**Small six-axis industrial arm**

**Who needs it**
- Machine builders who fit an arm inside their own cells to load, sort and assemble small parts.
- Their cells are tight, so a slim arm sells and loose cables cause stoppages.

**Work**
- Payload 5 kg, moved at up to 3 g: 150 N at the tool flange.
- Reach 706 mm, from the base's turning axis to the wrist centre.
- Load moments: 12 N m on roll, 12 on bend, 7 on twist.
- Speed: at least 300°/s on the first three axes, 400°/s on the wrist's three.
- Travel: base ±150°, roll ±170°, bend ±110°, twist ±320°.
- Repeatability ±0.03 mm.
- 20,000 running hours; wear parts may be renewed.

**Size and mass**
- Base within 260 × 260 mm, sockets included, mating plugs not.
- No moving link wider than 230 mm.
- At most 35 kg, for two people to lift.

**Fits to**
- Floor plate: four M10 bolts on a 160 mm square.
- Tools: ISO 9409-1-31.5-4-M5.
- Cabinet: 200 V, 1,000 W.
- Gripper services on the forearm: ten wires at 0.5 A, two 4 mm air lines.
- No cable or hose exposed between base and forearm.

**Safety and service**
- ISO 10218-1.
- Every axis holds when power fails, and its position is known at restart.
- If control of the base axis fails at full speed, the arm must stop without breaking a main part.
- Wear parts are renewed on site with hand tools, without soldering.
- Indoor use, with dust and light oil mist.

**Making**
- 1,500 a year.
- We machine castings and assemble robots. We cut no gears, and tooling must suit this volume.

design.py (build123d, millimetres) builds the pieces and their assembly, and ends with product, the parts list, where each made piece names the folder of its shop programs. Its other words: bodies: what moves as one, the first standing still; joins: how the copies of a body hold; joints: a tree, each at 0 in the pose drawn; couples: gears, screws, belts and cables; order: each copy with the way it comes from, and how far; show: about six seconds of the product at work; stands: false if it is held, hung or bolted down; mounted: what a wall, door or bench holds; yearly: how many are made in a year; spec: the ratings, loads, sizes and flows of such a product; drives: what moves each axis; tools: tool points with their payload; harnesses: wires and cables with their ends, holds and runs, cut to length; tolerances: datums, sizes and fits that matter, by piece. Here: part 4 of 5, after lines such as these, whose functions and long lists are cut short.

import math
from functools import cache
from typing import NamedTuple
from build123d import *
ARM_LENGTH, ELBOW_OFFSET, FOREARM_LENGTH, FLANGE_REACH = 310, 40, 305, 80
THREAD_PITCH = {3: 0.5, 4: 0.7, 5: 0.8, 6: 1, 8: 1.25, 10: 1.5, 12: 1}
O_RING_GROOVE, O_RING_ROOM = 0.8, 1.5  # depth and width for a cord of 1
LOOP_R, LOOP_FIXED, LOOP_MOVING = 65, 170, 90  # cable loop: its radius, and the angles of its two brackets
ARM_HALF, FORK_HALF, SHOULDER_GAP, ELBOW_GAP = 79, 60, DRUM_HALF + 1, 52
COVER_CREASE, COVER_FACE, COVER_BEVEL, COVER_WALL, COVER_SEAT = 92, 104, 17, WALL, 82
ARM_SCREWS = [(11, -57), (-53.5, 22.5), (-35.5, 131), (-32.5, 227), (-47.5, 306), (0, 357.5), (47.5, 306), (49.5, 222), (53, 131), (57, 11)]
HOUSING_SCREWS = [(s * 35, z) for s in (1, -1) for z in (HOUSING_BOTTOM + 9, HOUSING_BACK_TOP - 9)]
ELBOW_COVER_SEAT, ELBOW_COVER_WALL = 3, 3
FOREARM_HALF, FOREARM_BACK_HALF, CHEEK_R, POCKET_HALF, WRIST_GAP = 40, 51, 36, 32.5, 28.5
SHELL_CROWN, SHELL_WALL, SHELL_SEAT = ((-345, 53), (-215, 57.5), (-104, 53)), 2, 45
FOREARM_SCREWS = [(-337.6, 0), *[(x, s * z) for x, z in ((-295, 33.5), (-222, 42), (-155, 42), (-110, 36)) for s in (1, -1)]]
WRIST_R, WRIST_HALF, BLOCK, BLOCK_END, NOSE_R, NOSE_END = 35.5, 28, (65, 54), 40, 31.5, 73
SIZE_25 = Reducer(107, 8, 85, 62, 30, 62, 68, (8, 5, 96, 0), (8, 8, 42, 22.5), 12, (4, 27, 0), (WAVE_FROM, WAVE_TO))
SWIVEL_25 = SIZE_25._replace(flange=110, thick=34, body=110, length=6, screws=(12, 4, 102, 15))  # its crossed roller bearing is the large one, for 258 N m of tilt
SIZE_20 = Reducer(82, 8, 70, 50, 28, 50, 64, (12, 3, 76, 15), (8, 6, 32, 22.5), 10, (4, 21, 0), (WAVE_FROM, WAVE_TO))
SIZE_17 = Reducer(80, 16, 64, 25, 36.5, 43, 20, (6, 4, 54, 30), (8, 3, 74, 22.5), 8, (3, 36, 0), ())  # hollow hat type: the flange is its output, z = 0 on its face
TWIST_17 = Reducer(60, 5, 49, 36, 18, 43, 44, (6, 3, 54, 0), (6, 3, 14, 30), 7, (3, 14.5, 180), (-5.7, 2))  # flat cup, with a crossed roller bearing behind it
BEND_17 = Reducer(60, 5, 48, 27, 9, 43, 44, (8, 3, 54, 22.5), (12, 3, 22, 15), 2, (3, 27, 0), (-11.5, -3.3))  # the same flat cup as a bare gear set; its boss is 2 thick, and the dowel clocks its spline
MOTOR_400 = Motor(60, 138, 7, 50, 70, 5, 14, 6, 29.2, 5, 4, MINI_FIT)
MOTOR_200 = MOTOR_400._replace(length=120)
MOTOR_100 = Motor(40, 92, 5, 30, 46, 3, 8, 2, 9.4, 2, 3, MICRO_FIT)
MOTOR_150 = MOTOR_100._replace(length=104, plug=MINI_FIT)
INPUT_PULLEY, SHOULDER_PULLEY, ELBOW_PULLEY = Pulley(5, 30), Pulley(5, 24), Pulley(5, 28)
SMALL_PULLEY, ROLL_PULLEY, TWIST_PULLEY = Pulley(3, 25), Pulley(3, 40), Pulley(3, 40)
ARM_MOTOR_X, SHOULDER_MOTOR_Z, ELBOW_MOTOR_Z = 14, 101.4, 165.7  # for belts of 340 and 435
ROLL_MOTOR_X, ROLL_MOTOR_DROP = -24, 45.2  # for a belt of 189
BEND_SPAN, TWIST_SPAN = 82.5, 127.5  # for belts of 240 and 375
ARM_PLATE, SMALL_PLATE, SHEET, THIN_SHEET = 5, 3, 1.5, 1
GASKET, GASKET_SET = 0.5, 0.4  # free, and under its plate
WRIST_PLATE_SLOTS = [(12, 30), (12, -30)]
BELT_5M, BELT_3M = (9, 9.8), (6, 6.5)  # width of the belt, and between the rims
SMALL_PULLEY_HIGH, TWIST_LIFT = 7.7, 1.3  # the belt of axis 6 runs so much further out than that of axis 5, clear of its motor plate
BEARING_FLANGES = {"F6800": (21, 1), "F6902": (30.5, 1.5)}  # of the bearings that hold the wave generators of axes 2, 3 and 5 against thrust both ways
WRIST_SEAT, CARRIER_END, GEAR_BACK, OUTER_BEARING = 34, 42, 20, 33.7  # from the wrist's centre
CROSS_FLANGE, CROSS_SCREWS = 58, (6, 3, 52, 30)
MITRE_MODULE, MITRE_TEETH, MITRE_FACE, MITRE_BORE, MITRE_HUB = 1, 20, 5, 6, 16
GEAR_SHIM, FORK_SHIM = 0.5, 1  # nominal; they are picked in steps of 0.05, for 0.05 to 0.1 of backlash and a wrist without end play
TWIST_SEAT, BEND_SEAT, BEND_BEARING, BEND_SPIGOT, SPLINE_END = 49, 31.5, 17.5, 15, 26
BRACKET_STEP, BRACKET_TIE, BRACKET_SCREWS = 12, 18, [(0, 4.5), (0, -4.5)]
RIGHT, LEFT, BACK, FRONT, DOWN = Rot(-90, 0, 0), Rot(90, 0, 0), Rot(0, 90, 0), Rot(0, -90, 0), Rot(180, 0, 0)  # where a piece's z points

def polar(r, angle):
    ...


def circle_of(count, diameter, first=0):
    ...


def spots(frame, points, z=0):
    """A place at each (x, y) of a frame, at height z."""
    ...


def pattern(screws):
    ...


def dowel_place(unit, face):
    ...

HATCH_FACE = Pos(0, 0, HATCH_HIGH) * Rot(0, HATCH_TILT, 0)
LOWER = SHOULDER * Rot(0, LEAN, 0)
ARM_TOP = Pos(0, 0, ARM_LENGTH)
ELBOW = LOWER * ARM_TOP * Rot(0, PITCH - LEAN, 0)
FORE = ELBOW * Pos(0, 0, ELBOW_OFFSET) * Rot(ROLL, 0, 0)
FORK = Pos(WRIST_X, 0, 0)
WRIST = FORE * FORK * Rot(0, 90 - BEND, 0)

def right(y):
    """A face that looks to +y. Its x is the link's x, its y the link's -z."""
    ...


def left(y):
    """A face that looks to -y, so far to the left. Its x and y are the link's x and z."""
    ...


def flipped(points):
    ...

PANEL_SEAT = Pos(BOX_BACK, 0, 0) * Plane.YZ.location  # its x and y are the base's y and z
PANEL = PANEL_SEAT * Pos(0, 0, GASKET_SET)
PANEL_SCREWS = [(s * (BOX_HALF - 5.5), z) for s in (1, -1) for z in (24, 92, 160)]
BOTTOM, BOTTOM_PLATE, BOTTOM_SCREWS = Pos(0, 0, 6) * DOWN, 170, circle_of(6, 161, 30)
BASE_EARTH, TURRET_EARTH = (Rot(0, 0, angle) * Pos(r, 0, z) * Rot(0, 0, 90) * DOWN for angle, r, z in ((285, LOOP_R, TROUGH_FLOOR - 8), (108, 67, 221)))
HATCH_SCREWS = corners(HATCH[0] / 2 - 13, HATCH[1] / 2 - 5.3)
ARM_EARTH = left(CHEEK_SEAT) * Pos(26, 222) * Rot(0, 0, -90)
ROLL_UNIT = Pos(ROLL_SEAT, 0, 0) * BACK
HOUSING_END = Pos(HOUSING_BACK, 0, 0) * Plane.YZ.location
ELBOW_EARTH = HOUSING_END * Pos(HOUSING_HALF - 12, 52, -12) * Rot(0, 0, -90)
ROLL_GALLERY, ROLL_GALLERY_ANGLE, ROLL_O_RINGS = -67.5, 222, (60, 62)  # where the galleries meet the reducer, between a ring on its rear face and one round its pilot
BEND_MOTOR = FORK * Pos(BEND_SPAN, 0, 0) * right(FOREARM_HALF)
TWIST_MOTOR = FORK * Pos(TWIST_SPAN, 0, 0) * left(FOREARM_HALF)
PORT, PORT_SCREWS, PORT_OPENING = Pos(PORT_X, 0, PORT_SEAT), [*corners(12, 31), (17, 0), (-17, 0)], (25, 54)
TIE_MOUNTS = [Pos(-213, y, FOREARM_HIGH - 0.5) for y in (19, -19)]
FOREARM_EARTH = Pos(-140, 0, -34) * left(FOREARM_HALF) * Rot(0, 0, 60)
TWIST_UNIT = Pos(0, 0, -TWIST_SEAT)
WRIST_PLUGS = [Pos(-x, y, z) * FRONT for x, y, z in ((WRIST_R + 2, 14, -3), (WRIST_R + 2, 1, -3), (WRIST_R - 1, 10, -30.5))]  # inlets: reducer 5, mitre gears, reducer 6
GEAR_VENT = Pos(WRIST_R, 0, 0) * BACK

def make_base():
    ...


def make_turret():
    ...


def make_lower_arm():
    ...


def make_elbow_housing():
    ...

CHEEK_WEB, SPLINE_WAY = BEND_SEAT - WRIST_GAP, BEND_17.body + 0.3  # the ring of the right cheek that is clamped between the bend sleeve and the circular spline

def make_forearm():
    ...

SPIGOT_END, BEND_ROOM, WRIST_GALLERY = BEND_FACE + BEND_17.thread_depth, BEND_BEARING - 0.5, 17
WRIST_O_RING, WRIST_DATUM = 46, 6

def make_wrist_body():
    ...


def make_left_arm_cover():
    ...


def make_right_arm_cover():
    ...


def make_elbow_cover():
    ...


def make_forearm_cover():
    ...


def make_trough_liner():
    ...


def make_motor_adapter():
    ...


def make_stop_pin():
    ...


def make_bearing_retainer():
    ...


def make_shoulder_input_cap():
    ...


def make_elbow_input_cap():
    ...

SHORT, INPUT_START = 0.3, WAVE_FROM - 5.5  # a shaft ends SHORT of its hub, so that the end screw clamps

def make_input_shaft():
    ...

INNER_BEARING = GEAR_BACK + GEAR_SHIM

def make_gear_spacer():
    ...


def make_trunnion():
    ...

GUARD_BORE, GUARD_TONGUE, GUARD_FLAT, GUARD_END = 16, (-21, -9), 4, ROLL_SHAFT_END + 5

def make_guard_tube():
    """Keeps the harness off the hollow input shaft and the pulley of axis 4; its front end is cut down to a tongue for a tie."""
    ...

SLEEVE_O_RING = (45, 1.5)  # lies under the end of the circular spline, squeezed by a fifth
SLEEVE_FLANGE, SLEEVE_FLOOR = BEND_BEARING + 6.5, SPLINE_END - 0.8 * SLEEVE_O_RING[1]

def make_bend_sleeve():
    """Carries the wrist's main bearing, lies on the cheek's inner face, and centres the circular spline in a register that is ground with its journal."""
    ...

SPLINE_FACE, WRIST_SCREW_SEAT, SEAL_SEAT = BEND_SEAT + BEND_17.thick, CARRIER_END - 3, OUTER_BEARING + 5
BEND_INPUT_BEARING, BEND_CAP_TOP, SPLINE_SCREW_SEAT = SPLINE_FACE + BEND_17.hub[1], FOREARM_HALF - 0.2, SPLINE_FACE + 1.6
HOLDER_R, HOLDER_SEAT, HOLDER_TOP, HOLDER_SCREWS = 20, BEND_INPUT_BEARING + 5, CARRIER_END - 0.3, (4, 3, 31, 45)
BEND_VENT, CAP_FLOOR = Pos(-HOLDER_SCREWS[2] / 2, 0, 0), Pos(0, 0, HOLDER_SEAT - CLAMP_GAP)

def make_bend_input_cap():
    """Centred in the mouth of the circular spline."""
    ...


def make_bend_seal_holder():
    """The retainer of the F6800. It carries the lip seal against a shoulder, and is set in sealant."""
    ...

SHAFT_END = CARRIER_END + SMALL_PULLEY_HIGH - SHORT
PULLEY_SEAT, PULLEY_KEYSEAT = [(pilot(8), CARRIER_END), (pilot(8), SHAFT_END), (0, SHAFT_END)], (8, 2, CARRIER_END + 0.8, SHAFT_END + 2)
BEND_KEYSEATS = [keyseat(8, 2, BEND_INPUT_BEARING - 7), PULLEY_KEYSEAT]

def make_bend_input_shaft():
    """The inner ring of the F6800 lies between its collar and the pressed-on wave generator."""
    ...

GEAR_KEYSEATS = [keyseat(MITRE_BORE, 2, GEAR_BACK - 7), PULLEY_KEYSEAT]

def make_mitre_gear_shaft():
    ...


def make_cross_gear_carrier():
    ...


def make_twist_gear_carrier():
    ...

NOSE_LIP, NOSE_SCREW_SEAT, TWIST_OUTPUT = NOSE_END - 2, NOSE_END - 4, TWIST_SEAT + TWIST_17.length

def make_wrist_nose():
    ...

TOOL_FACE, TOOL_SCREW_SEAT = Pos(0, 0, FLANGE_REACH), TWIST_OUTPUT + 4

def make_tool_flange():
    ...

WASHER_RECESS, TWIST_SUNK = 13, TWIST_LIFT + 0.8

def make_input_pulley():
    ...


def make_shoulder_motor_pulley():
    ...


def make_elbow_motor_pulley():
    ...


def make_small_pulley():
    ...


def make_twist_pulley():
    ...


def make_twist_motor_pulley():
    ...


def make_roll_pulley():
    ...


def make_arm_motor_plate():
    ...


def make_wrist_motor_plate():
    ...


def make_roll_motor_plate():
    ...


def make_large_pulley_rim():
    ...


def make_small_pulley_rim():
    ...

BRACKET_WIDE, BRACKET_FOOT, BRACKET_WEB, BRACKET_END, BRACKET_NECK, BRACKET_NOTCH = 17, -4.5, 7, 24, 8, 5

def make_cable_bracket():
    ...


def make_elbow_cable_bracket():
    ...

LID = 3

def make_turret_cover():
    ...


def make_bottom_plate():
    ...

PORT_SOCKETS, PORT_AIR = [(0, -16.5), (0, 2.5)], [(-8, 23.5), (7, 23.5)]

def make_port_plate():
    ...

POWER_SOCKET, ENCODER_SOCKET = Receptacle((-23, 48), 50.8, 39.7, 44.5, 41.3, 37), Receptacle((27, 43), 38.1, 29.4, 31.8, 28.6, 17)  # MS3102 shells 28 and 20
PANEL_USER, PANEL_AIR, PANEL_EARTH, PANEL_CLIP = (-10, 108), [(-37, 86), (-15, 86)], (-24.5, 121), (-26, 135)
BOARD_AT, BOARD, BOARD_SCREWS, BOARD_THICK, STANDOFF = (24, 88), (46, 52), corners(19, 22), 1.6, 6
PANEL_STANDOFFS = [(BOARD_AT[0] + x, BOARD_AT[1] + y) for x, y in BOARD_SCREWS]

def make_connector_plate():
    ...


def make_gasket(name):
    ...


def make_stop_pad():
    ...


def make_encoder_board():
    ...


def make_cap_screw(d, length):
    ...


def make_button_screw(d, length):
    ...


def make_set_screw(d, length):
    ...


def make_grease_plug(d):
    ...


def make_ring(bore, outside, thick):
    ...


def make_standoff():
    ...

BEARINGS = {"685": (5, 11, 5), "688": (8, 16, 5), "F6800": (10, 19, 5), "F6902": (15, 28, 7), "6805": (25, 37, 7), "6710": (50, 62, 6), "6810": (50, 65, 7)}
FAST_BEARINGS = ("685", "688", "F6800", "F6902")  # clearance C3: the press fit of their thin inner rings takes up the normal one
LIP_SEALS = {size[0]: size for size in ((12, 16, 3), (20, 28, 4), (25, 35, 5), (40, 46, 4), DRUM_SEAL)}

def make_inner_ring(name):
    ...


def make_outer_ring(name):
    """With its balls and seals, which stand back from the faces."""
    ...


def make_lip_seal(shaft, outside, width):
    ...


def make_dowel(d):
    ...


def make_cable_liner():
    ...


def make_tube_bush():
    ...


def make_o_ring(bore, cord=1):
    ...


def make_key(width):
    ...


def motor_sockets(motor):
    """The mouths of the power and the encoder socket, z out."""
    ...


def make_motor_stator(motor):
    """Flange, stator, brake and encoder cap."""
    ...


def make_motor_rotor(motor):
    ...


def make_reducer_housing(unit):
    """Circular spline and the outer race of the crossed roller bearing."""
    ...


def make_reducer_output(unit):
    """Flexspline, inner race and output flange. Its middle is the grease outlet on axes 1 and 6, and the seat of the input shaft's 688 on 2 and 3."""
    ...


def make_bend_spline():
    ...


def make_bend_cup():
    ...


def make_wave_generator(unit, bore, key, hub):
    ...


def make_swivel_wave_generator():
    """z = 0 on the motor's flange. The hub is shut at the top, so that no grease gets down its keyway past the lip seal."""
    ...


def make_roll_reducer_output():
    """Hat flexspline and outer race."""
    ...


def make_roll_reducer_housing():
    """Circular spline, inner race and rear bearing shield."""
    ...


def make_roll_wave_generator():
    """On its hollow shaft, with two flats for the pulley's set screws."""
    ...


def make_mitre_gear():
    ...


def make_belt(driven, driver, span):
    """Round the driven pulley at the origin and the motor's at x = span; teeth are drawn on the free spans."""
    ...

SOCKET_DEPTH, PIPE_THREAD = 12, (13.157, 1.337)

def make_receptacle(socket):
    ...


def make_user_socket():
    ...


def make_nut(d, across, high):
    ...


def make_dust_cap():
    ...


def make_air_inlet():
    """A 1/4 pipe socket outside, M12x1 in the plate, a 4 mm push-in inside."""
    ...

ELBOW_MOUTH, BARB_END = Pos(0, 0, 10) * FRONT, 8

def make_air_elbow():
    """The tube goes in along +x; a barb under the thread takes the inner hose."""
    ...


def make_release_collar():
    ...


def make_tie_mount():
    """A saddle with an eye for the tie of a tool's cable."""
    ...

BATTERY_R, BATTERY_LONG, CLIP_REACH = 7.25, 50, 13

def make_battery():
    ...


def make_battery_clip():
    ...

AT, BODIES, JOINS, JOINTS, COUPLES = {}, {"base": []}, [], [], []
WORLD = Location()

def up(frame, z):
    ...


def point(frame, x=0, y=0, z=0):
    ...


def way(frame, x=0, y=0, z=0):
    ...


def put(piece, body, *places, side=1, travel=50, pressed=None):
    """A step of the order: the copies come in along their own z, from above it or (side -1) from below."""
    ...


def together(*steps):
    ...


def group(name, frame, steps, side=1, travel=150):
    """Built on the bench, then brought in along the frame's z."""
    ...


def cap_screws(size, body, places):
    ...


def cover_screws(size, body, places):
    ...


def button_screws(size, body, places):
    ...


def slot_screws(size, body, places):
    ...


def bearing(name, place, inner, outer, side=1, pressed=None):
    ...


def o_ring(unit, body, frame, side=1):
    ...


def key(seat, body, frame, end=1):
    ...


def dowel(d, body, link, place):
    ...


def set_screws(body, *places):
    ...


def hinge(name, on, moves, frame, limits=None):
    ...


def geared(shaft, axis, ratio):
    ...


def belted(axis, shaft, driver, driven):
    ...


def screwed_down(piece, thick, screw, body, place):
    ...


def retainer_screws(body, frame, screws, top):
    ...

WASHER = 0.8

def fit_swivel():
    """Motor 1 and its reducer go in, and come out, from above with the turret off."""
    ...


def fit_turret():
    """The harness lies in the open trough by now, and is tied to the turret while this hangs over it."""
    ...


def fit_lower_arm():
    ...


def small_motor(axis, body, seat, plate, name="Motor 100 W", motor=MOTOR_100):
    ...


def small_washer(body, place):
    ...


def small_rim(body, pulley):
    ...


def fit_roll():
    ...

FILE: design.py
def gear_cartridge(carrier, body, shaft, frame, clock=0):
    """A shaft in two 688 behind a lip seal. The shim under its mitre gear sets the mesh."""
    turned_shaft = frame * Rot(0, 0, clock)
    return [
        put(carrier, body, frame),
        bearing("688", up(frame, OUTER_BEARING), shaft, body),
        put("Mitre gear shaft", shaft, turned_shaft, pressed="Bearing 688 inner ring"),
        put("Lip seal 12", body, up(frame, CARRIER_END - 0.1) * DOWN, side=-1, pressed=carrier),
        put("Gear spacer", shaft, up(frame, INNER_BEARING + 5), side=-1),
        bearing("688", up(frame, INNER_BEARING), shaft, body, -1, "Mitre gear shaft"),
        put("Shim 6", shaft, up(frame, GEAR_BACK), side=-1),
        key(GEAR_KEYSEATS[0], shaft, turned_shaft, -1),
        put("Mitre gear", shaft, turned_shaft, side=-1, pressed="Mitre gear shaft"),
        key(PULLEY_KEYSEAT, shaft, turned_shaft)]


def fit_wrist_belts(bend, cross):
    belt, bend_seat, twist_seat = SMALL_PULLEY_HIGH - sum(BELT_3M) / 2, FORE * BEND_MOTOR, FORE * TWIST_MOTOR
    bend_driver, twist_driver = up(bend_seat, MOTOR_100.shoulder), up(twist_seat, MOTOR_100.shoulder + SMALL_PULLEY_HIGH)
    belted("bend", "bend input", "Small pulley-3", "Small pulley-2")
    belted("twist", "cross shaft", "Twist motor pulley-1", "Twist pulley-1")
    return [
        put("Small pulley", "bend input", bend),
        *group("bend motor", bend_seat, [*small_motor("bend", "forearm", bend_seat, "Wrist motor plate"), put("Small pulley", "bend rotor", bend_driver)], travel=120),
        *slot_screws("M4x10", "forearm", spots(bend_seat, WRIST_PLATE_SLOTS, SMALL_PLATE)),
        put("Bend belt", "forearm", up(bend, belt)),
        *small_rim("bend input", bend),
        *small_rim("bend rotor", bend_driver),
        put("Twist pulley", "cross shaft", cross * Rot(0, 0, 180 / MITRE_TEETH)),
        *small_washer("cross shaft", up(cross, SMALL_PULLEY_HIGH)),
        *group("twist motor", twist_seat, small_motor("twist", "forearm", twist_seat, "Wrist motor plate"), travel=120),
        put("Twist belt", "forearm", up(cross, belt + TWIST_LIFT)),
        put("Twist motor pulley", "twist rotor", up(twist_driver, TWIST_SUNK) * DOWN, side=-1),
        *small_washer("twist rotor", twist_driver),
        *slot_screws("M4x10", "forearm", spots(twist_seat, WRIST_PLATE_SLOTS, SMALL_PLATE))]


def fit_wrist():
    nose, twist, bend, cross = WRIST * DOWN, WRIST * TWIST_UNIT, FORE * FORK * RIGHT, FORE * FORK * LEFT
    spline = up(bend, BEND_SEAT)
    hinge("bend input", "forearm", "bend input", bend)
    hinge("twist input", "wrist", "twist input", twist)
    hinge("cross shaft", "wrist", "cross shaft", cross)  # it runs in the forearm, on axis 5, and its motor adds the bend's angle; here it counts from the wrist
    geared("bend input", "bend", -80)
    geared("twist input", "twist", -50)
    COUPLES.append({"follows": "cross shaft", "drive": "twist input", "ratio": 1, "between": ["Mitre gear-2", "Mitre gear-1"]})
    return [
        *group("wrist", FORE * FRONT, [
            put("Wrist body", "wrist", WRIST),
            put("Grease plug M5", "wrist", *[WRIST * plug for plug in WRIST_PLUGS]),
            set_screws("wrist", WRIST * GEAR_VENT),
            *group("main bearing", bend, [
                put("Bend sleeve", "forearm", bend),
                bearing("6710", up(bend, BEND_BEARING), "forearm", "wrist", -1, "Bend sleeve")], travel=50),
            put(f"O-ring {SLEEVE_O_RING[0]}", "forearm", up(bend, (SLEEVE_FLOOR + SPLINE_END) / 2))], travel=90),
        dowel(3, "forearm", "Forearm", dowel_place(BEND_17, up(spline, -CHEEK_WEB / 2))),
        together(put("Bend reducer housing", "forearm", spline), put("Bend reducer output", "wrist", WRIST * right(BEND_SEAT))),
        *[cap_screws("M3x8", "wrist", spots(WRIST * right(SPIGOT_END), pattern(BEND_17.output_screws)[k::2])) for k in (0, 1)],
        put("Wave washer 11", "wrist", up(bend, SPIGOT_END - 6)),
        o_ring(BEND_17, "forearm", spline),
        *group("bend input", bend, [
            put("Bend input cap", "forearm", bend),
            set_screws("forearm", up(bend * BEND_VENT, SEAL_SEAT)),
            bearing("F6800", up(bend, BEND_INPUT_BEARING), "bend input", "forearm"),
            put("Bend input shaft", "bend input", bend, pressed="Bearing F6800 inner ring"),
            *group("bend seal", bend, [
                put("Bend seal holder", "forearm", bend),
                put("Lip seal 12", "forearm", up(bend, HOLDER_SEAT + 3) * DOWN, pressed="Bend seal holder")], travel=50),
            retainer_screws("forearm", bend, HOLDER_SCREWS, HOLDER_TOP),
            key(BEND_KEYSEATS[0], "bend input", bend, -1),
            put("Bend wave generator", "bend input", spline, side=-1, pressed="Bend input shaft"),
            bearing("685", up(bend, SPIGOT_END - 5), "bend input", "wrist", -1, "Bend input shaft"),
            key(PULLEY_KEYSEAT, "bend input", bend)]),
        cap_screws("M3x14", "forearm", spots(bend, pattern(BEND_17.screws), SPLINE_SCREW_SEAT)),
        *group("twist input", nose, [
            *gear_cartridge("Twist gear carrier", "wrist", "twist input", nose),
            put("Twist wave generator", "twist input", twist, side=-1),
            *small_washer("twist input", up(nose, SHAFT_END + SHORT)),
            put(f"O-ring {WRIST_O_RING}", "wrist", up(nose, BLOCK_END - O_RING_GROOVE / 2), side=-1)]),
        o_ring(TWIST_17, "wrist", twist, -1),
        together(put("Twist reducer housing", "wrist", twist, side=-1), put("Twist reducer output", "flange", twist)),
        set_screws("flange", up(nose, TWIST_OUTPUT)),
        *group("nose", nose, [
            put("Wrist nose", "wrist", nose),
            put("Lip seal 40", "wrist", up(nose, NOSE_LIP) * DOWN, pressed="Wrist nose")]),
        cap_screws("M3x35", "wrist", spots(nose, pattern(TWIST_17.screws), NOSE_SCREW_SEAT)),
        *group("flange", nose, [
            put("Tool flange", "flange", nose),
            dowel(3, "flange", "Tool flange", dowel_place(TWIST_17, up(nose, TWIST_OUTPUT) * DOWN))]),
        cap_screws("M3x10", "flange", spots(nose, pattern(TWIST_17.output_screws), TOOL_SCREW_SEAT)),
        put("Shim 37", "wrist", up(cross, WRIST_HALF - 7 - FORK_SHIM)),
        *group("cross shaft", cross, [
            *gear_cartridge("Cross gear carrier", "forearm", "cross shaft", cross, 180 / MITRE_TEETH),
            bearing("6805", up(cross, WRIST_HALF - 7), "forearm", "wrist", -1, "Cross gear carrier")]),
        cap_screws("M3x10", "forearm", spots(cross, pattern(CROSS_SCREWS), WRIST_SCREW_SEAT)),
        *fit_wrist_belts(up(bend, CARRIER_END), up(cross, CARRIER_END))]


def user_socket(body, place):
    return [put("User socket", body, place), put("Lock nut", body, up(place, -LID) * DOWN), put("Dust cap", body, up(place, 2), pressed="User socket")]


INSIDE = PANEL * DOWN  # the connector plate's inner face
BOARD_SEAT, CLIP_SEAT, EARTH_SEAT = PANEL * Pos(*BOARD_AT, -STANDOFF) * DOWN, PANEL * Pos(*PANEL_CLIP) * DOWN * Rot(0, 0, -90), PANEL * Pos(*PANEL_EARTH) * DOWN
BATTERY_SEAT = CLIP_SEAT * Pos(BATTERY_LONG / 2 - 5, -CLIP_REACH, BATTERY_R + 1) * FRONT


def fit_connectors():
    return [
        put("Connector gasket", "base", PANEL_SEAT),
        *group("connectors", PANEL, [
            put("Connector plate", "base", PANEL),
            put("Power receptacle", "base", PANEL * Pos(*POWER_SOCKET.at, LID)),
            put("Encoder receptacle", "base", PANEL * Pos(*ENCODER_SOCKET.at, LID)),
            button_screws("M3x6", "base", spots(PANEL, POWER_SOCKET.holes + ENCODER_SOCKET.holes, LID + 3)),
            *user_socket("base", PANEL * Pos(*PANEL_USER, LID)),
            put("Air inlet", "base", *spots(PANEL, PANEL_AIR, LID)),
            put("Lock nut", "base", *spots(INSIDE, flipped(PANEL_AIR))),
            put("Standoff", "base", *spots(INSIDE, flipped(PANEL_STANDOFFS))),
            put("Encoder board", "base", BOARD_SEAT),
            button_screws("M3x6", "base", spots(BOARD_SEAT, BOARD_SCREWS, BOARD_THICK)),
            button_screws("M4x8, thread lock", "base", [PANEL * Pos(*PANEL_EARTH, LID)]),  # the plate's earth stud
            put("Washer M4", "base", EARTH_SEAT),
            put("Nut M4", "base", up(EARTH_SEAT, WASHER)),
            *screwed_down("Battery clip", 3, "M3x6", "base", CLIP_SEAT),
            put("Battery", "base", BATTERY_SEAT, side=-1)]),
        button_screws("M4x8", "base", spots(PANEL, PANEL_SCREWS, LID))]


def fit_ports_and_covers():
    port, mounts = up(FORE * PORT, GASKET_SET), [FORE * mount for mount in TIE_MOUNTS]
    elbows = [place * Rot(0, 0, angle) for place, angle in zip(spots(port, PORT_AIR, LID), (40, 90))]
    arm_left, arm_right, elbow, shells = LOWER * left(ARM_HALF), LOWER * right(ARM_HALF), ELBOW * HOUSING_END, [FORE * side(FOREARM_HALF) for side in (left, right)]
    return [
        put("Port gasket", "forearm", FORE * PORT),
        *group("user ports", port, [
            put("Port plate", "forearm", port),
            *[together(put("Air elbow", "forearm", place), put("Release collar", "forearm", place * ELBOW_MOUTH, pressed="Air elbow")) for place in elbows],
            *[step for place in spots(port, PORT_SOCKETS, LID) for step in user_socket("forearm", place * Rot(0, 0, -45))]]),
        cover_screws("M3x8", "forearm", spots(port, PORT_SCREWS, LID)),
        put("Tie mount", "forearm", *mounts),
        cap_screws("M3x8", "forearm", [up(mount, 4) for mount in mounts]),
        put("Bottom plate", "base", BOTTOM),
        button_screws("M4x8", "base", spots(BOTTOM, BOTTOM_SCREWS, SHEET)),
        put("Turret gasket", "turret", HATCH_FACE),
        put("Turret cover", "turret", up(HATCH_FACE, GASKET_SET)),
        cover_screws("M4x10", "turret", spots(HATCH_FACE, HATCH_SCREWS, GASKET_SET + LID)),
        put("Left arm cover", "lower arm", arm_left),
        cover_screws("M4x10", "lower arm", spots(arm_left, ARM_SCREWS, COVER_SEAT - ARM_HALF)),
        put("Right arm cover", "lower arm", arm_right),
        cover_screws("M4x10", "lower arm", spots(arm_right, flipped(ARM_SCREWS), COVER_SEAT - ARM_HALF)),
        put("Elbow cover", "elbow housing", elbow),
        cover_screws("M3x10", "elbow housing", spots(elbow, HOUSING_SCREWS, ELBOW_COVER_SEAT)),
        *[step for shell in shells for step in (put("Forearm cover", "forearm", shell), cover_screws("M3x10", "forearm", spots(shell, FOREARM_SCREWS, SHELL_SEAT - FOREARM_HALF)))]]


ORDER = fit_swivel() + fit_connectors() + fit_turret() + fit_lower_arm() + fit_roll() + fit_wrist() + fit_ports_and_covers()
JOINS += [["Battery-1", "Battery clip-1", "clamp"], *[[f"Stop pad-{k}", "Stop pin-1", "glue"] for k in (1, 2)]]


# ================================================================ wiring
# Rails, from the cabinet:  200 V three-phase from one amplifier an axis, through the power receptacle: 2.8 A (9.3 peak) for axes 1 and 2, 1.6 A (5.8) for 3 and 4, 0.9 A (2.8) for 5 and 6.
#                           24 V, 1.8 A in all, from one brake output an axis, through the same receptacle. The stop buttons drop the cabinet's two contactors and these outputs.
#                           5 V, 0.85 A for the encoders, through the encoder receptacle, J1 and the board's 1.25 A fuse.
# Rail in the arm:          3.6 V, 0.1 mA from the cell on J4, which keeps the encoders' turn count; J5 takes a second cell while it is changed. 100 ohms hold a short to 35 mA.
# Earth: pin 37 to a splice, and from there a wire each to base, connector plate, turret, lower arm, elbow housing and forearm (0.07 ohm at most). Each motor has its own as well.
# Each motor and its brake: six PTFE wires to a 600 V plug, as the amplifiers' bus stands at 280 to 340 V, and 400 V in braking.
# Axes 1 to 4 have a Mini-Fit (9 A; on 1 and 2 with the 13 A Plus HCS contacts), axes 5 and 6 a Micro-Fit (5 A).
# Each encoder, from J2 (axis 1: J3): three wires for supply and battery, and a screened pair whose data go on to the amplifier's input.
# Each screen's drain wire is the net FG: it joins the motor's case to the board's earthed screw and, by J6, to pin 17, apart from the encoders' 0 V.
# The user's ten wires and two air hoses run from the connector plate to the port plate on the forearm; the wires part at a plug pair under it.
ENCODER_INLET = ["+5V_IN", "+5V_IN", "GND", "GND", *[f"PS{axis}{sign}" for axis in (2, 3, 4, 5, 6, 1) for sign in "+-"]]
ENCODER_COLOURS = ("red", "black", "orange", "grey", "blue", "white")
AXES = ("swivel", "shoulder", "elbow", "roll", "bend", "twist")
MOTORS = {1: ("Motor 400 W", 1, MOTOR_400, 2.8), 2: ("Motor 400 W", 2, MOTOR_400, 2.8), 3: ("Motor 200 W", 1, MOTOR_200, 1.6), 4: ("Motor 150 W", 1, MOTOR_150, 1.6),
          5: ("Motor 100 W", 1, MOTOR_100, 0.9), 6: ("Motor 100 W", 2, MOTOR_100, 0.9)}


def swivel_encoder_pins():
    return {3: "+5V", 4: "GND", 1: "BAT", 2: "FG", 5: "PS1+", 6: "PS1-"}


def arm_encoder_pins(axis):
    return {6 * (axis - 2) + pin: net for pin, net in ((2, "+5V"), (5, "GND"), (4, "BAT"), (6, "FG"), (1, f"PS{axis}+"), (3, f"PS{axis}-"))}


def end(on, by, place, **more):
    return {"on": on, "by": by, "at": point(place), "out": way(place, z=1), "row": way(place, x=1), **more}


def solder_cups(on, place, contacts):
    return end(on, "solder", place, pins={str(k + 1): point(place, *at) for k, at in enumerate(contacts)})


def earth_ring(on, place, **more):
    return end(on, "ring M4", place, out=way(place, x=1), row=way(place, z=1), **more)


def motor_end(axis, socket):
    piece, copy, motor, _ = MOTORS[axis]
    return end(f"{piece} stator-{copy}", (f"{motor.plug.family} 2x3", "JST GH 6")[socket], AT[f"{piece} stator"][copy - 1] * motor_sockets(motor)[socket], keyed="by the length of its branch, and a label",
               **({"after": f"@{AXES[axis - 1]} motor"} if axis > 1 else {}))


def motor_wires(axis):
    amps = MOTORS[axis][3]
    size = "AWG20" if amps > 2 else "AWG22" if amps > 1 else "AWG24"
    leads = [(f"U{axis}", size, "red", amps), (f"V{axis}", size, "white", amps), (f"W{axis}", size, "blue", amps), ("PE", size, "green-yellow", 0),
             (f"BRAKE{axis}+", "AWG26", "orange", 0.3), (f"BRAKE{axis}-", "AWG26", "black", 0.3)]
    return [[net, f"power.{6 * axis - 5 + k}", f"m{axis}.{k + 1}", f"{size} PTFE flex {colour}", amps] for k, (net, size, colour, amps) in enumerate(leads)]


def encoder_wires(axis, pins):
    """Supply and battery are loose wires; so are the cores of the wrist's data cables, beyond their jackets."""
    leads = list(zip(pins.items(), ENCODER_COLOURS))[: 6 if axis > 4 else 3]
    return [[net, f"board.{pin}" if k < 3 else f"jackets.{3 * axis + k - 17}", f"e{axis}.{k + 1}", f"AWG28 PTFE flex {colour}", 0.14 if k < 2 else 0.02] for k, ((pin, net), colour) in enumerate(leads)]


def encoder_cable(axis, pins):
    to, first = ("jackets", 3 * axis - 14) if axis > 4 else (f"e{axis}", 4)
    return {"kind": "3x0.08 screened torsion robot cable, twisted pair and drain", "d": 3.5, "from": "board", "to": to,
            "cores": [[net, str(pin), str(first + k), ENCODER_COLOURS[3 + k], 0.02] for k, (pin, net) in enumerate(list(pins.items())[3:])]}


def tie(copy, above):
    """On the tongue of a cable bracket."""
    place = AT["Cable bracket"][copy - 1]
    return {"tie": f"Cable bracket-{copy}", "at": point(place, BRACKET_TIE, 0, BRACKET_STEP + above), "along": way(place, x=1)}


def led(frame, *points):
    return [point(frame, *p) for p in points]

def round_column(*points):
    return led(WORLD, *[(*polar(LOOP_R + 1, angle), z) for angle, z in points])


def behind_panel(at, depth):
    return PANEL * Pos(*at, LID - depth) * DOWN


def under_port(at, depth):
    return FORE * PORT * Pos(*at, GASKET_SET + LID - depth) * DOWN


def inline_plug(place, mate):
    """Half of a pair that hangs in the forearm. It passes the guard tube, so that the branch draws back for a new roll belt."""
    return {"by": "DF11 2x5", "mates": mate, "body": "forearm", "after": "@user ports", "at": point(place), "out": way(place, z=1), "row": way(place, x=1)}


ELBOW_TIE = AT["Elbow cable bracket"][0] * Pos(BRACKET_END + SHEET + 6.5, 0, BRACKET_TIE)
USER_PLUG = FORE * Pos(-128, -29, 0) * DOWN
USER_CONTACTS = circle_of(9, 7) + circle_of(3, 2.6)
HARNESSES = [
    {"name": "Arm", "after": "Connector gasket-1",
     "ends": {"power": solder_cups("Power receptacle-1", behind_panel(POWER_SOCKET.at, SOCKET_DEPTH), POWER_SOCKET.contacts),
              "earth": {**end("Connector plate-1", "ring M4", EARTH_SEAT), "out": [0, 0, -1], "row": [-1, 0, 0]},
              "base earth": earth_ring("Base-1", BASE_EARTH),
              "turret earth": earth_ring("Turret-1", TURRET_EARTH),
              "arm earth": earth_ring("Lower arm-1", LOWER * ARM_EARTH, after="@shoulder motor"),
              "elbow earth": earth_ring("Elbow housing-1", ELBOW * ELBOW_EARTH, after="@roll motor"),
              "forearm earth": earth_ring("Forearm-1", FORE * FOREARM_EARTH, after="@roll motor"),
              "star": {"by": "splice", "at": [60, -31, 56], "along": [-1, -0.5, 0.3]},
              "jackets": {"by": "strip", "body": "elbow housing", "at": point(ELBOW_TIE, z=8), "along": way(ELBOW_TIE, z=1)},
              "board": {"board": "Encoder board-1", "ref": "J2"},
              "user": solder_cups("User socket-1", behind_panel(PANEL_USER, 6), USER_CONTACTS),
              "ports": inline_plug(USER_PLUG, "User ports.plug"),
              **{f"inlet{k + 1}": end(f"Air inlet-{k + 1}", "fitting", behind_panel(at, SOCKET_DEPTH)) for k, at in enumerate(PANEL_AIR)},
              **{f"air{k + 1}": end(f"Air elbow-{k + 1}", "fitting", under_port(at, BARB_END), after="@user ports") for k, at in enumerate(PORT_AIR)},
              **{f"m{axis}": motor_end(axis, 0) for axis in MOTORS},
              **{f"e{axis}": motor_end(axis, 1) for axis in range(2, 7)}},
     "holds": {"box": {"at": [22, -56, 68], "along": [-1, -0.4, 0]},
               "base": tie(1, 7.5),
               "turret": tie(2, 7.5),
               "arm low": tie(3, 7.5),
               "arm branch": {"at": point(LOWER, -4, -85, 122), "along": way(LOWER, z=1)},
               "arm high": tie(4, 6.5),
               "elbow": {"tie": "Elbow cable bracket-1", "at": point(ELBOW_TIE), "along": way(ELBOW_TIE, z=1)},
               "forearm": {"tie": "Guard tube-1", "at": point(FORE * ROLL_UNIT, 2.5, 0, GUARD_TONGUE[0] + 6), "along": way(FORE, x=-1)}},
     "runs": [*[[start, length, "box"] for start, length in (("star", 48), ("board", 120), ("user", 110), ("inlet1", 90), ("inlet2", 100))],
              ["power", 39, "star"],
              ["earth", 95, "star"],
              ["box", 50, "base earth"],
              ["turret", 69, "turret earth"],
              ["arm branch", 100, "arm earth"],
              ["elbow", 65, "elbow earth"],
              ["forearm", 65, "forearm earth"],
              ["box", 110, [45, -38, 36], [33, -16, 14], "m1"],
              ["box", 140, *round_column((270, 72), (245, 87), (222, 107), (204, 117)), "base"],
              # a U of loose, greased wires, 85 high, rolls in the liner
              ["base", 452, *round_column((150, 117), (110, 117), (70, 116), (35, 116), (2, 116), (-24, 129), (-35, 159), (-24, 189), (2, 202), (35, 202), (65, 202)), "turret"],
              {"via": ["turret", 315, *round_column((125, 202), (155, 206), (175, 226)), [-62, 0, 262], [-76, -4, 300], *led(LOWER, (0, -30, -8), (0, -58, 0), (-2, -82, 24)), "arm low"], "cover": "braid"},
              ["arm low", 49, "arm branch", 116, "arm high"],
              *[["arm low", length, plug] for plug, length in (("m2", 75), ("e2", 70))],
              *[["arm branch", length, plug] for plug, length in (("m3", 90), ("e3", 82))],
              {"via": ["arm high", 268, *led(LOWER * ARM_TOP, (-2, -82, -26)), *led(ELBOW, (0, -56, 0), (22, -31, 0), (50, -29, 0), (68, -12, 18), (54, -2, 40)), "elbow"], "cover": "braid"},
              ["elbow", 60, "m4"],
              ["elbow", 150, *led(ELBOW, (14, -8, 50), (22, -20, 70), (44, -18, 58)), "e4"],
              ["elbow", 8, "jackets", 386, *led(ELBOW, (6, 4, 45), (-12, 14, 62), (6, 28, 78), (42, 30, 72), (72, 12, 48), (56, -14, 30), (22, -12, 30), (-12, 0, ELBOW_OFFSET)), "forearm"],  # a loop of loose, greased wires takes up the roll
              *[["forearm", 70, plug] for plug in ("m6", "e6", "air1", "air2")],
              ["forearm", 70, "ports"],
              *[["forearm", length, *led(FORE, (-150, -14, 0.9 * z), (-178, -24, z)), plug] for plug, length, z in (("m5", 116, -30), ("e5", 112, 24))]],
     "wires": [*[wire for axis in MOTORS for wire in motor_wires(axis)],
               *[["PE", "star.1", to, f"{size} PTFE green-yellow"] for to, size in (("power.37", "AWG16"), ("base earth.1", "AWG16"), ("earth.1", "AWG20"))],
               *[["PE", "star.1", f"{link} earth.1", "AWG20 PTFE flex green-yellow"] for link in ("turret", "arm", "elbow", "forearm")],
               *[[f"USER{k + 1}", f"user.{k + 1}", f"ports.{k + 1}", "AWG28 PTFE flex grey", 0.5] for k in range(10)],
               *[wire for axis in range(2, 7) for wire in encoder_wires(axis, arm_encoder_pins(axis))]],
     "cables": [*[encoder_cable(axis, arm_encoder_pins(axis)) for axis in range(2, 7)],
                *[{"kind": "PU hose", "d": 4, "from": f"inlet{k}", "to": f"air{k}"} for k in (1, 2)]]},
    {"name": "User ports", "after": "Dust cap-3",
     "ends": {"plug": inline_plug(USER_PLUG * DOWN, "Arm.ports"),
              **{f"user{k + 1}": solder_cups(f"User socket-{k + 2}", under_port(at, 6), USER_CONTACTS) for k, at in enumerate(PORT_SOCKETS)}},
     "runs": [["plug", 50, "user1"], ["plug", 60, "user2"]],
     "wires": [[f"USER{k + 1}", f"plug.{k + 1}", f"user{k // 5 + 1}.{k % 5 + 1}", "AWG28 PTFE grey", 0.5] for k in range(10)]},
    {"name": "Swivel encoder", "after": "Connector gasket-1",
     "ends": {"board": {"board": "Encoder board-1", "ref": "J3"}, "e1": motor_end(1, 1)},
     "runs": [["board", 150, [68, 14, 55], [46, 8, 12], "e1"]],
     "wires": encoder_wires(1, swivel_encoder_pins()),
     "cables": [encoder_cable(1, swivel_encoder_pins())]},
    {"name": "Encoder link", "after": "Battery-1",
     "ends": {"socket": solder_cups("Encoder receptacle-1", behind_panel(ENCODER_SOCKET.at, SOCKET_DEPTH), ENCODER_SOCKET.contacts), "board": {"board": "Encoder board-1", "ref": "J1"},
              "screen": {"board": "Encoder board-1", "ref": "J6"}},
     "runs": [{"via": ["socket", 55, "board"], "cover": "twisted"}, ["socket", 90, "screen"]],
     "wires": [[net, f"socket.{pin}", f"board.{pin}", "AWG26 PTFE " + {"N": "red", "D": "black", "+": "blue", "-": "white"}[net[-1]], 0.45 if pin < 5 else 0.02] for pin, net in enumerate(ENCODER_INLET, 1)]
              + [["FG", "socket.17", "screen.1", "AWG24 PTFE grey"]]},
    {"name": "Cell lead", "after": "Battery-1",
     "ends": {"cell": end("Battery-1", "lead", up(BATTERY_SEAT, BATTERY_LONG)), "board": {"board": "Encoder board-1", "ref": "J4"}},
     "runs": [["cell", 95, [88, -32, 97], [85, -5, 100], "board"]],
     "wires": [["CELL", "cell.1", "board.1", "AWG26 red", 0.001], ["GND", "cell.2", "board.2", "AWG26 black", 0.001]]},
]


if __name__ == "__main__":
    assembly = Compound(children=[
        *[place * make_base() for place in AT["Base"]],  # Base
        *[place * make_turret() for place in AT["Turret"]],  # Turret
        *[place * make_lower_arm() for place in AT["Lower arm"]],  # Lower arm
        *[place * make_elbow_housing() for place in AT["Elbow housing"]],  # Elbow housing
        *[place * make_forearm() for place in AT["Forearm"]],  # Forearm
        *[place * make_wrist_body() for place in AT["Wrist body"]],  # Wrist body
        *[place * make_left_arm_cover() for place in AT["Left arm cover"]],  # Left arm cover
        *[place * make_right_arm_cover() for place in AT["Right arm cover"]],  # Right arm cover
        *[place * make_elbow_cover() for place in AT["Elbow cover"]],  # Elbow cover
        *[place * make_forearm_cover() for place in AT["Forearm cover"]],  # Forearm cover
        *[place * make_trough_liner() for place in AT["Trough liner"]],  # Trough liner
        *[place * make_wrist_nose() for place in AT["Wrist nose"]],  # Wrist nose
        *[place * make_tool_flange() for place in AT["Tool flange"]],  # Tool flange
        *[place * make_turret_cover() for place in AT["Turret cover"]],  # Turret cover
        *[place * make_port_plate() for place in AT["Port plate"]],  # Port plate
        *[place * make_connector_plate() for place in AT["Connector plate"]],  # Connector plate
        *[place * make_bottom_plate() for place in AT["Bottom plate"]],  # Bottom plate
        *[place * make_motor_adapter() for place in AT["Motor adapter"]],  # Motor adapter
        *[place * make_shoulder_input_cap() for place in AT["Shoulder input cap"]],  # Shoulder input cap
        *[place * make_elbow_input_cap() for place in AT["Elbow input cap"]],  # Elbow input cap
        *[place * make_bend_input_cap() for place in AT["Bend input cap"]],  # Bend input cap
        *[place * make_bend_seal_holder() for place in AT["Bend seal holder"]],  # Bend seal holder
        *[place * make_bearing_retainer() for place in AT["Bearing retainer"]],  # Bearing retainer
        *[place * make_bend_sleeve() for place in AT["Bend sleeve"]],  # Bend sleeve
        *[place * make_guard_tube() for place in AT["Guard tube"]],  # Guard tube
        *[place * make_trunnion() for place in AT["Trunnion"]],  # Trunnion
        *[place * make_cross_gear_carrier() for place in AT["Cross gear carrier"]],  # Cross gear carrier
        *[place * make_twist_gear_carrier() for place in AT["Twist gear carrier"]],  # Twist gear carrier
        *[place * make_input_pulley() for place in AT["Input pulley"]],  # Input pulley
        *[place * make_shoulder_motor_pulley() for place in AT["Shoulder motor pulley"]],  # Shoulder motor pulley
        *[place * make_elbow_motor_pulley() for place in AT["Elbow motor pulley"]],  # Elbow motor pulley
        *[place * make_small_pulley() for place in AT["Small pulley"]],  # Small pulley
        *[place * make_roll_pulley() for place in AT["Roll pulley"]],  # Roll pulley
        *[place * make_twist_pulley() for place in AT["Twist pulley"]],  # Twist pulley
        *[place * make_twist_motor_pulley() for place in AT["Twist motor pulley"]],  # Twist motor pulley
        *[place * make_input_shaft() for place in AT["Input shaft"]],  # Input shaft
        *[place * make_bend_input_shaft() for place in AT["Bend input shaft"]],  # Bend input shaft
        *[place * make_gear_spacer() for place in AT["Gear spacer"]],  # Gear spacer
        *[place * make_mitre_gear_shaft() for place in AT["Mitre gear shaft"]],  # Mitre gear shaft
        *[place * make_arm_motor_plate() for place in AT["Arm motor plate"]],  # Arm motor plate
        *[place * make_wrist_motor_plate() for place in AT["Wrist motor plate"]],  # Wrist motor plate
        *[place * make_roll_motor_plate() for place in AT["Roll motor plate"]],  # Roll motor plate
        *[place * make_large_pulley_rim() for place in AT["Large pulley rim"]],  # Large pulley rim
        *[place * make_small_pulley_rim() for place in AT["Small pulley rim"]],  # Small pulley rim
        *[place * make_cable_bracket() for place in AT["Cable bracket"]],  # Cable bracket
        *[place * make_elbow_cable_bracket() for place in AT["Elbow cable bracket"]],  # Elbow cable bracket
        *[place * make_stop_pin() for place in AT["Stop pin"]],  # Stop pin
        *[place * make_stop_pad() for place in AT["Stop pad"]],  # Stop pad
        *[place * make_gasket("Connector") for place in AT["Connector gasket"]],  # Connector gasket
        *[place * make_gasket("Turret") for place in AT["Turret gasket"]],  # Turret gasket
        *[place * make_gasket("Port") for place in AT["Port gasket"]],  # Port gasket
        *[place * make_encoder_board() for place in AT["Encoder board"]],  # Encoder board
        *[place * make_motor_stator(MOTOR_400) for place in AT["Motor 400 W stator"]],  # Motor 400 W stator
        *[place * make_motor_rotor(MOTOR_400) for place in AT["Motor 400 W rotor"]],  # Motor 400 W rotor
        *[place * make_motor_stator(MOTOR_200) for place in AT["Motor 200 W stator"]],  # Motor 200 W stator
        *[place * make_motor_rotor(MOTOR_200) for place in AT["Motor 200 W rotor"]],  # Motor 200 W rotor
        *[place * make_motor_stator(MOTOR_150) for place in AT["Motor 150 W stator"]],  # Motor 150 W stator
        *[place * make_motor_rotor(MOTOR_150) for place in AT["Motor 150 W rotor"]],  # Motor 150 W rotor
        *[place * make_motor_stator(MOTOR_100) for place in AT["Motor 100 W stator"]],  # Motor 100 W stator
        *[place * make_motor_rotor(MOTOR_100) for place in AT["Motor 100 W rotor"]],  # Motor 100 W rotor
        *[place * make_reducer_housing(SWIVEL_25) for place in AT["Swivel reducer housing"]],  # Swivel reducer housing
        *[place * make_reducer_output(SWIVEL_25) for place in AT["Swivel reducer output"]],  # Swivel reducer output
        *[place * make_swivel_wave_generator() for place in AT["Swivel wave generator"]],  # Swivel wave generator
        *[place * make_reducer_housing(SIZE_25) for place in AT["Shoulder reducer housing"]],  # Shoulder reducer housing
        *[place * make_reducer_output(SIZE_25) for place in AT["Shoulder reducer output"]],  # Shoulder reducer output
        *[place * make_wave_generator(SIZE_25, 14, 5, 24) for place in AT["Shoulder wave generator"]],  # Shoulder wave generator
        *[place * make_reducer_housing(SIZE_20) for place in AT["Elbow reducer housing"]],  # Elbow reducer housing
        *[place * make_reducer_output(SIZE_20) for place in AT["Elbow reducer output"]],  # Elbow reducer output
        *[place * make_wave_generator(SIZE_20, 14, 5, 24) for place in AT["Elbow wave generator"]],  # Elbow wave generator
        *[place * make_bend_spline() for place in AT["Bend reducer housing"]],  # Bend reducer housing
        *[place * make_bend_cup() for place in AT["Bend reducer output"]],  # Bend reducer output
        *[place * make_wave_generator(BEND_17, 8, 2, 13) for place in AT["Bend wave generator"]],  # Bend wave generator
        *[place * make_reducer_housing(TWIST_17) for place in AT["Twist reducer housing"]],  # Twist reducer housing
        *[place * make_reducer_output(TWIST_17) for place in AT["Twist reducer output"]],  # Twist reducer output
        *[place * make_wave_generator(TWIST_17, 8, 2, 13) for place in AT["Twist wave generator"]],  # Twist wave generator
        *[place * make_roll_reducer_housing() for place in AT["Roll reducer housing"]],  # Roll reducer housing
        *[place * make_roll_reducer_output() for place in AT["Roll reducer output"]],  # Roll reducer output
        *[place * make_roll_wave_generator() for place in AT["Roll wave generator"]],  # Roll wave generator
        *[place * make_mitre_gear() for place in AT["Mitre gear"]],  # Mitre gear
        *[place * make_belt(INPUT_PULLEY, SHOULDER_PULLEY, math.hypot(ARM_MOTOR_X, SHOULDER_MOTOR_Z)) for place in AT["Shoulder belt"]],  # Shoulder belt
        *[place * make_belt(INPUT_PULLEY, ELBOW_PULLEY, math.hypot(ARM_MOTOR_X, ARM_LENGTH - ELBOW_MOTOR_Z)) for place in AT["Elbow belt"]],  # Elbow belt
        *[place * make_belt(ROLL_PULLEY, SMALL_PULLEY, ROLL_MOTOR_DROP) for place in AT["Roll belt"]],  # Roll belt
        *[place * make_belt(SMALL_PULLEY, SMALL_PULLEY, BEND_SPAN) for place in AT["Bend belt"]],  # Bend belt
        *[place * make_belt(TWIST_PULLEY, TWIST_PULLEY, TWIST_SPAN) for place in AT["Twist belt"]],  # Twist belt
        *[place * make_inner_ring("688") for place in AT["Bearing 688 inner ring"]],  # Bearing 688 inner ring
        *[place * make_outer_ring("688") for place in AT["Bearing 688 outer ring"]],  # Bearing 688 outer ring
        *[place * make_inner_ring("F6800") for place in AT["Bearing F6800 inner ring"]],  # Bearing F6800 inner ring
        *[place * make_outer_ring("F6800") for place in AT["Bearing F6800 outer ring"]],  # Bearing F6800 outer ring
        *[place * make_inner_ring("6805") for place in AT["Bearing 6805 inner ring"]],  # Bearing 6805 inner ring
        *[place * make_outer_ring("6805") for place in AT["Bearing 6805 outer ring"]],  # Bearing 6805 outer ring
        *[place * make_inner_ring("6810") for place in AT["Bearing 6810 inner ring"]],  # Bearing 6810 inner ring
        *[place * make_outer_ring("6810") for place in AT["Bearing 6810 outer ring"]],  # Bearing 6810 outer ring
        *[place * make_inner_ring("685") for place in AT["Bearing 685 inner ring"]],  # Bearing 685 inner ring
        *[place * make_outer_ring("685") for place in AT["Bearing 685 outer ring"]],  # Bearing 685 outer ring
        *[place * make_inner_ring("F6902") for place in AT["Bearing F6902 inner ring"]],  # Bearing F6902 inner ring
        *[place * make_outer_ring("F6902") for place in AT["Bearing F6902 outer ring"]],  # Bearing F6902 outer ring
        *[place * make_inner_ring("6710") for place in AT["Bearing 6710 inner ring"]],  # Bearing 6710 inner ring
        *[place * make_outer_ring("6710") for place in AT["Bearing 6710 outer ring"]],  # Bearing 6710 outer ring
        *[place * make_lip_seal(*LIP_SEALS[12]) for place in AT["Lip seal 12"]],  # Lip seal 12
        *[place * make_lip_seal(*LIP_SEALS[20]) for place in AT["Lip seal 20"]],  # Lip seal 20
        *[place * make_lip_seal(*LIP_SEALS[25]) for place in AT["Lip seal 25"]],  # Lip seal 25
        *[place * make_lip_seal(*LIP_SEALS[40]) for place in AT["Lip seal 40"]],  # Lip seal 40
        *[place * make_lip_seal(*LIP_SEALS[85]) for place in AT["Lip seal 85"]],  # Lip seal 85
        *[place * make_o_ring(8) for place in AT["O-ring 8"]],  # O-ring 8
        *[place * make_o_ring(*SLEEVE_O_RING) for place in AT["O-ring 45"]],  # O-ring 45
        *[place * make_o_ring(46) for place in AT["O-ring 46"]],  # O-ring 46
        *[place * make_o_ring(60) for place in AT["O-ring 60"]],  # O-ring 60
        *[place * make_o_ring(62) for place in AT["O-ring 62"]],  # O-ring 62
        *[place * make_o_ring(67) for place in AT["O-ring 67"]],  # O-ring 67
        *[place * make_o_ring(71) for place in AT["O-ring 71"]],  # O-ring 71
        *[place * make_ring(6.1, 10, GEAR_SHIM) for place in AT["Shim 6"]],  # Shim 6
        *[place * make_ring(33.5, 36.8, FORK_SHIM) for place in AT["Shim 37"]],  # Shim 37
        *[place * make_ring(8.8, 10.8, 1) for place in AT["Wave washer 11"]],  # Wave washer 11
        *[place * make_ring(13, 15.8, 1) for place in AT["Wave washer 16"]],  # Wave washer 16
        *[place * make_ring(60, 64.8, 1) for place in AT["Wave washer 65"]],  # Wave washer 65
        *[place * make_nut(4, 7, 3.2) for place in AT["Nut M4"]],  # Nut M4
        *[place * make_nut(12, 14, 2.8) for place in AT["Lock nut"]],  # Lock nut
        *[place * make_key(2) for place in AT["Key 2x2"]],  # Key 2x2
        *[place * make_key(5) for place in AT["Key 5x5"]],  # Key 5x5
        *[place * make_dowel(3) for place in AT["Dowel 3x8"]],  # Dowel 3x8
        *[place * make_dowel(4) for place in AT["Dowel 4x10"]],  # Dowel 4x10
        *[place * make_ring(4.3, 9, WASHER) for place in AT["Washer M4"]],  # Washer M4
        *[place * make_ring(3.2, 12, THIN_SHEET) for place in AT["End washer M3"]],  # End washer M3
        *[place * make_ring(4.1, 9, THIN_SHEET) for place in AT["Sealing washer M4"]],  # Sealing washer M4
        *[place * make_grease_plug(5) for place in AT["Grease plug M5"]],  # Grease plug M5
        *[place * make_grease_plug(6) for place in AT["Grease plug M6"]],  # Grease plug M6
        *[place * make_grease_plug(8) for place in AT["Grease plug M8"]],  # Grease plug M8
        *[place * make_receptacle(POWER_SOCKET) for place in AT["Power receptacle"]],  # Power receptacle
        *[place * make_receptacle(ENCODER_SOCKET) for place in AT["Encoder receptacle"]],  # Encoder receptacle
        *[place * make_button_screw(3, 6) for place in AT["Button screw M3x6"]],  # Button screw M3x6
        *[place * make_button_screw(3, 6) for place in AT["Button screw M3x6, thread lock"]],  # Button screw M3x6, thread lock
        *[place * make_button_screw(4, 6) for place in AT["Button screw M4x6"]],  # Button screw M4x6
        *[place * make_button_screw(4, 8) for place in AT["Button screw M4x8"]],  # Button screw M4x8
        *[place * make_button_screw(4, 8) for place in AT["Button screw M4x8, thread lock"]],  # Button screw M4x8, thread lock
        *[place * make_cap_screw(3, 8) for place in AT["Cap screw M3x8"]],  # Cap screw M3x8
        *[place * make_cap_screw(3, 10) for place in AT["Cap screw M3x10"]],  # Cap screw M3x10
        *[place * make_cap_screw(3, 14) for place in AT["Cap screw M3x14"]],  # Cap screw M3x14
        *[place * make_cap_screw(3, 20) for place in AT["Cap screw M3x20"]],  # Cap screw M3x20
        *[place * make_cap_screw(3, 22) for place in AT["Cap screw M3x22"]],  # Cap screw M3x22
        *[place * make_cap_screw(3, 35) for place in AT["Cap screw M3x35"]],  # Cap screw M3x35
        *[place * make_cap_screw(4, 10) for place in AT["Cap screw M4x10, thread lock"]],  # Cap screw M4x10, thread lock
        *[place * make_cap_screw(4, 12) for place in AT["Cap screw M4x12"]],  # Cap screw M4x12
        *[place * make_cap_screw(4, 12) for place in AT["Cap screw M4x12, thread lock"]],  # Cap screw M4x12, thread lock
        *[place * make_cap_screw(4, 50) for place in AT["Cap screw M4x50"]],  # Cap screw M4x50
        *[place * make_cap_screw(5, 12) for place in AT["Cap screw M5x12"]],  # Cap screw M5x12
        *[place * make_cap_screw(5, 16) for place in AT["Cap screw M5x16"]],  # Cap screw M5x16
        *[place * make_cap_screw(5, 20) for place in AT["Cap screw M5x20"]],  # Cap screw M5x20
        *[place * make_cap_screw(6, 16) for place in AT["Cap screw M6x16"]],  # Cap screw M6x16
        *[place * make_cap_screw(8, 20) for place in AT["Cap screw M8x20"]],  # Cap screw M8x20
        *[place * make_cap_screw(3, 8) for place in AT["Cover screw M3x8"]],  # Cover screw M3x8
        *[place * make_cap_screw(3, 10) for place in AT["Cover screw M3x10"]],  # Cover screw M3x10
        *[place * make_cap_screw(4, 10) for place in AT["Cover screw M4x10"]],  # Cover screw M4x10
        *[place * make_set_screw(4, 5) for place in AT["Set screw M4x5, thread lock"]],  # Set screw M4x5, thread lock
        *[place * make_cable_liner() for place in AT["Cable liner"]],  # Cable liner
        *[place * make_tube_bush() for place in AT["Tube bush"]],  # Tube bush
        *[place * make_air_elbow() for place in AT["Air elbow"]],  # Air elbow
        *[place * make_release_collar() for place in AT["Release collar"]],  # Release collar
        *[place * make_user_socket() for place in AT["User socket"]],  # User socket
        *[place * make_dust_cap() for place in AT["Dust cap"]],  # Dust cap
        *[place * make_tie_mount() for place in AT["Tie mount"]],  # Tie mount
        *[place * make_air_inlet() for place in AT["Air inlet"]],  # Air inlet
        *[place * make_standoff() for place in AT["Standoff"]],  # Standoff
        *[place * make_battery_clip() for place in AT["Battery clip"]],  # Battery clip
        *[place * make_battery() for place in AT["Battery"]],  # Battery
    ])


# ================================================================ product
WHITE, CAST, BAR, STRONG_BAR, PLATE = "#f1f0ec paint", "aluminium A356", "aluminium 6061-T6", "aluminium 7075-T6", "aluminium 5052-H32"
MADE = {
    (CAST, WHITE): ["Base", "Turret", "Lower arm", "Elbow housing", "Forearm", "Wrist body", "Left arm cover", "Right arm cover"],
    ("PC-ABS", "#f1f0ec plastic"): ["Elbow cover", "Forearm cover"],
    ("PA6", "white plastic"): ["Trough liner"],
    (BAR, WHITE): ["Wrist nose"],
    (PLATE, WHITE): ["Turret cover", "Port plate", "Connector plate"],
    (BAR, "aluminium"): ["Motor adapter", "Shoulder input cap", "Elbow input cap", "Bend input cap", "Bend seal holder", "Bearing retainer", "Guard tube"],
    (STRONG_BAR, "aluminium"): ["Trunnion", "Bend sleeve", "Cross gear carrier", "Twist gear carrier", "Input pulley", "Shoulder motor pulley", "Elbow motor pulley", "Small pulley", "Roll pulley",
                               "Twist pulley", "Twist motor pulley"],
    ("steel C45", "steel"): ["Input shaft", "Bend input shaft", "Mitre gear shaft", "Gear spacer"],
    ("structural steel S355", "zinc steel"): ["Stop pin"],
    ("rubber NBR", "black rubber"): ["Stop pad", "Connector gasket", "Turret gasket", "Port gasket"],
    ("stainless steel 303", "stainless steel"): ["Tool flange"],
    ("mild steel S235", "zinc steel"): ["Arm motor plate", "Wrist motor plate", "Roll motor plate"],
    ("steel DC01", "zinc steel"): ["Large pulley rim", "Small pulley rim", "Cable bracket", "Elbow cable bracket", "Bottom plate"],
    ("FR4", "green plastic"): ["Encoder board"],
}


def bought(name, finish, material, grams, threads=()):
    return {"bought": name, "finish": finish, "material": material, "grams": grams, **({"threads": list(threads)} if threads else {})}


def thread(d, start, end, male=False, at=(0, 0)):
    return {"male": male, "d": d, "pitch": THREAD_PITCH[d], "from": [*at, start], "to": [*at, end]}


def bought_motor(piece, motor, name, grams):
    name += f", {motor.plug.family} power connection"
    return {f"{piece} stator": bought(name, "black paint", "steel", 0.8 * grams),
            f"{piece} rotor": bought(name, "steel", "steel", 0.2 * grams, [thread(motor.end_screw, motor.tip, motor.tip - 2 * motor.end_screw)])}


def bought_reducer(axis, unit, name, grams, shares=(0.5, 0.35, 0.15)):
    hollow = unit == SIZE_17
    screws, face, deep = (unit.screws, unit.length, -unit.thread_depth) if hollow else (unit.output_screws, -unit.length, unit.thread_depth)
    threads = [thread(screws[1], face, face + deep, at=at) for at in pattern(screws) if unit != BEND_17] + [thread(4, face, face + deep)] * (unit == TWIST_17)
    return {f"{axis} reducer housing": bought(name, "steel", "steel", shares[0] * grams, threads if hollow else ()),
            f"{axis} reducer output": bought(name, "steel", "steel", shares[1] * grams, () if hollow else threads),
            f"{axis} wave generator": bought(name, "steel", "steel", shares[2] * grams)}


BOUGHT = {
    # Motors and reducers are built for this arm: frames and ratings are the usual ones, but they are shorter than stock units, and have flanges, hubs and grease ways of their own
    **bought_motor("Motor 400 W", MOTOR_400, "AC servo motor 200 V 400 W 1.27 N m 6000 rpm, 17-bit absolute encoder, 24 V brake 1.27 N m", 1700),
    **bought_motor("Motor 200 W", MOTOR_200, "AC servo motor 200 V 200 W 0.64 N m 6000 rpm, 17-bit absolute encoder, 24 V brake 0.64 N m", 1400),
    **bought_motor("Motor 150 W", MOTOR_150, "AC servo motor 200 V 150 W 0.48 N m 6000 rpm, 17-bit absolute encoder, 24 V brake 0.48 N m", 770),
    **bought_motor("Motor 100 W", MOTOR_100, "AC servo motor 200 V 100 W 0.32 N m 6000 rpm, 17-bit absolute encoder, 24 V brake 0.32 N m", 640),
    **bought_reducer("Swivel", SWIVEL_25, "strain wave reducer size 25, ratio 80, with an 85 mm crossed roller bearing for 258 N m, blind input bore 14", 2000),
    **bought_reducer("Shoulder", SIZE_25, "strain wave reducer size 25, ratio 80, with open crossed roller bearing, input bore 14", 1500),
    **bought_reducer("Elbow", SIZE_20, "strain wave reducer size 20, ratio 80, with crossed roller bearing", 900),
    **bought_reducer("Roll", SIZE_17, "hollow-shaft strain wave reducer size 17, ratio 50, with crossed roller bearing", 900),
    **bought_reducer("Bend", BEND_17, "flat strain wave gear set size 17, ratio 80, 15 N m rated, 29 peak", 100, (0.48, 0.14, 0.38)),
    **bought_reducer("Twist", TWIST_17, "flat strain wave reducer size 17, ratio 50, 11 N m rated, 23 peak, with crossed roller bearing, output screws on a 14 mm circle", 260),
    "Mitre gear": bought("mitre gear module 1, 20 teeth, bore 6 with keyway, hardened and lapped in pairs", "steel", "steel", 16),
    **{f"Bearing {name} {ring} ring": bought("flanged " * (name in BEARING_FLANGES) + "ball bearing {}-2RS {}x{}x{}".format(name, *BEARINGS[name]) + ", clearance C3" * (name in FAST_BEARINGS), "steel", "steel", round(share * grams, 1))
       for name, grams in zip(BEARINGS, (2, 4, 5.5, 17, 22, 34, 52)) for ring, share in (("inner", 0.4), ("outer", 0.6))},
    **{f"{axis} belt": bought(f"toothed belt HTD {size}", "black rubber", "rubber", grams)
       for axis, size, grams in (("Shoulder", "340-5M-9", 12), ("Elbow", "435-5M-9", 15), ("Roll", "189-3M-6", 3), ("Bend", "240-3M-6", 4), ("Twist", "375-3M-6", 6))},
    **{f"Lip seal {d}": bought("rotary shaft lip seal {}x{}x{} NBR".format(*LIP_SEALS[d]), "black rubber", "rubber NBR", grams) for d, grams in zip(LIP_SEALS, (0.6, 2.5, 4, 3, 35))},
    **{f"O-ring {bore}": {"bought": f"ORING {bore}x1", "material": "rubber NBR"} for bore in (8, 46, *ROLL_O_RINGS, 67, 71)},
    "O-ring 45": {"bought": "ORING {}x{}".format(*SLEEVE_O_RING), "material": "rubber NBR"},
    **{f"Wave washer {d}": bought(f"wave spring washer for a {d} mm bearing, {thick} thick, free height {free}", "blackened steel", "spring steel", grams)
       for d, thick, free, grams in ((11, 0.15, 1.5, 0.1), (16, 0.2, 1.8, 0.1), (65, 0.4, 2.5, 3))},
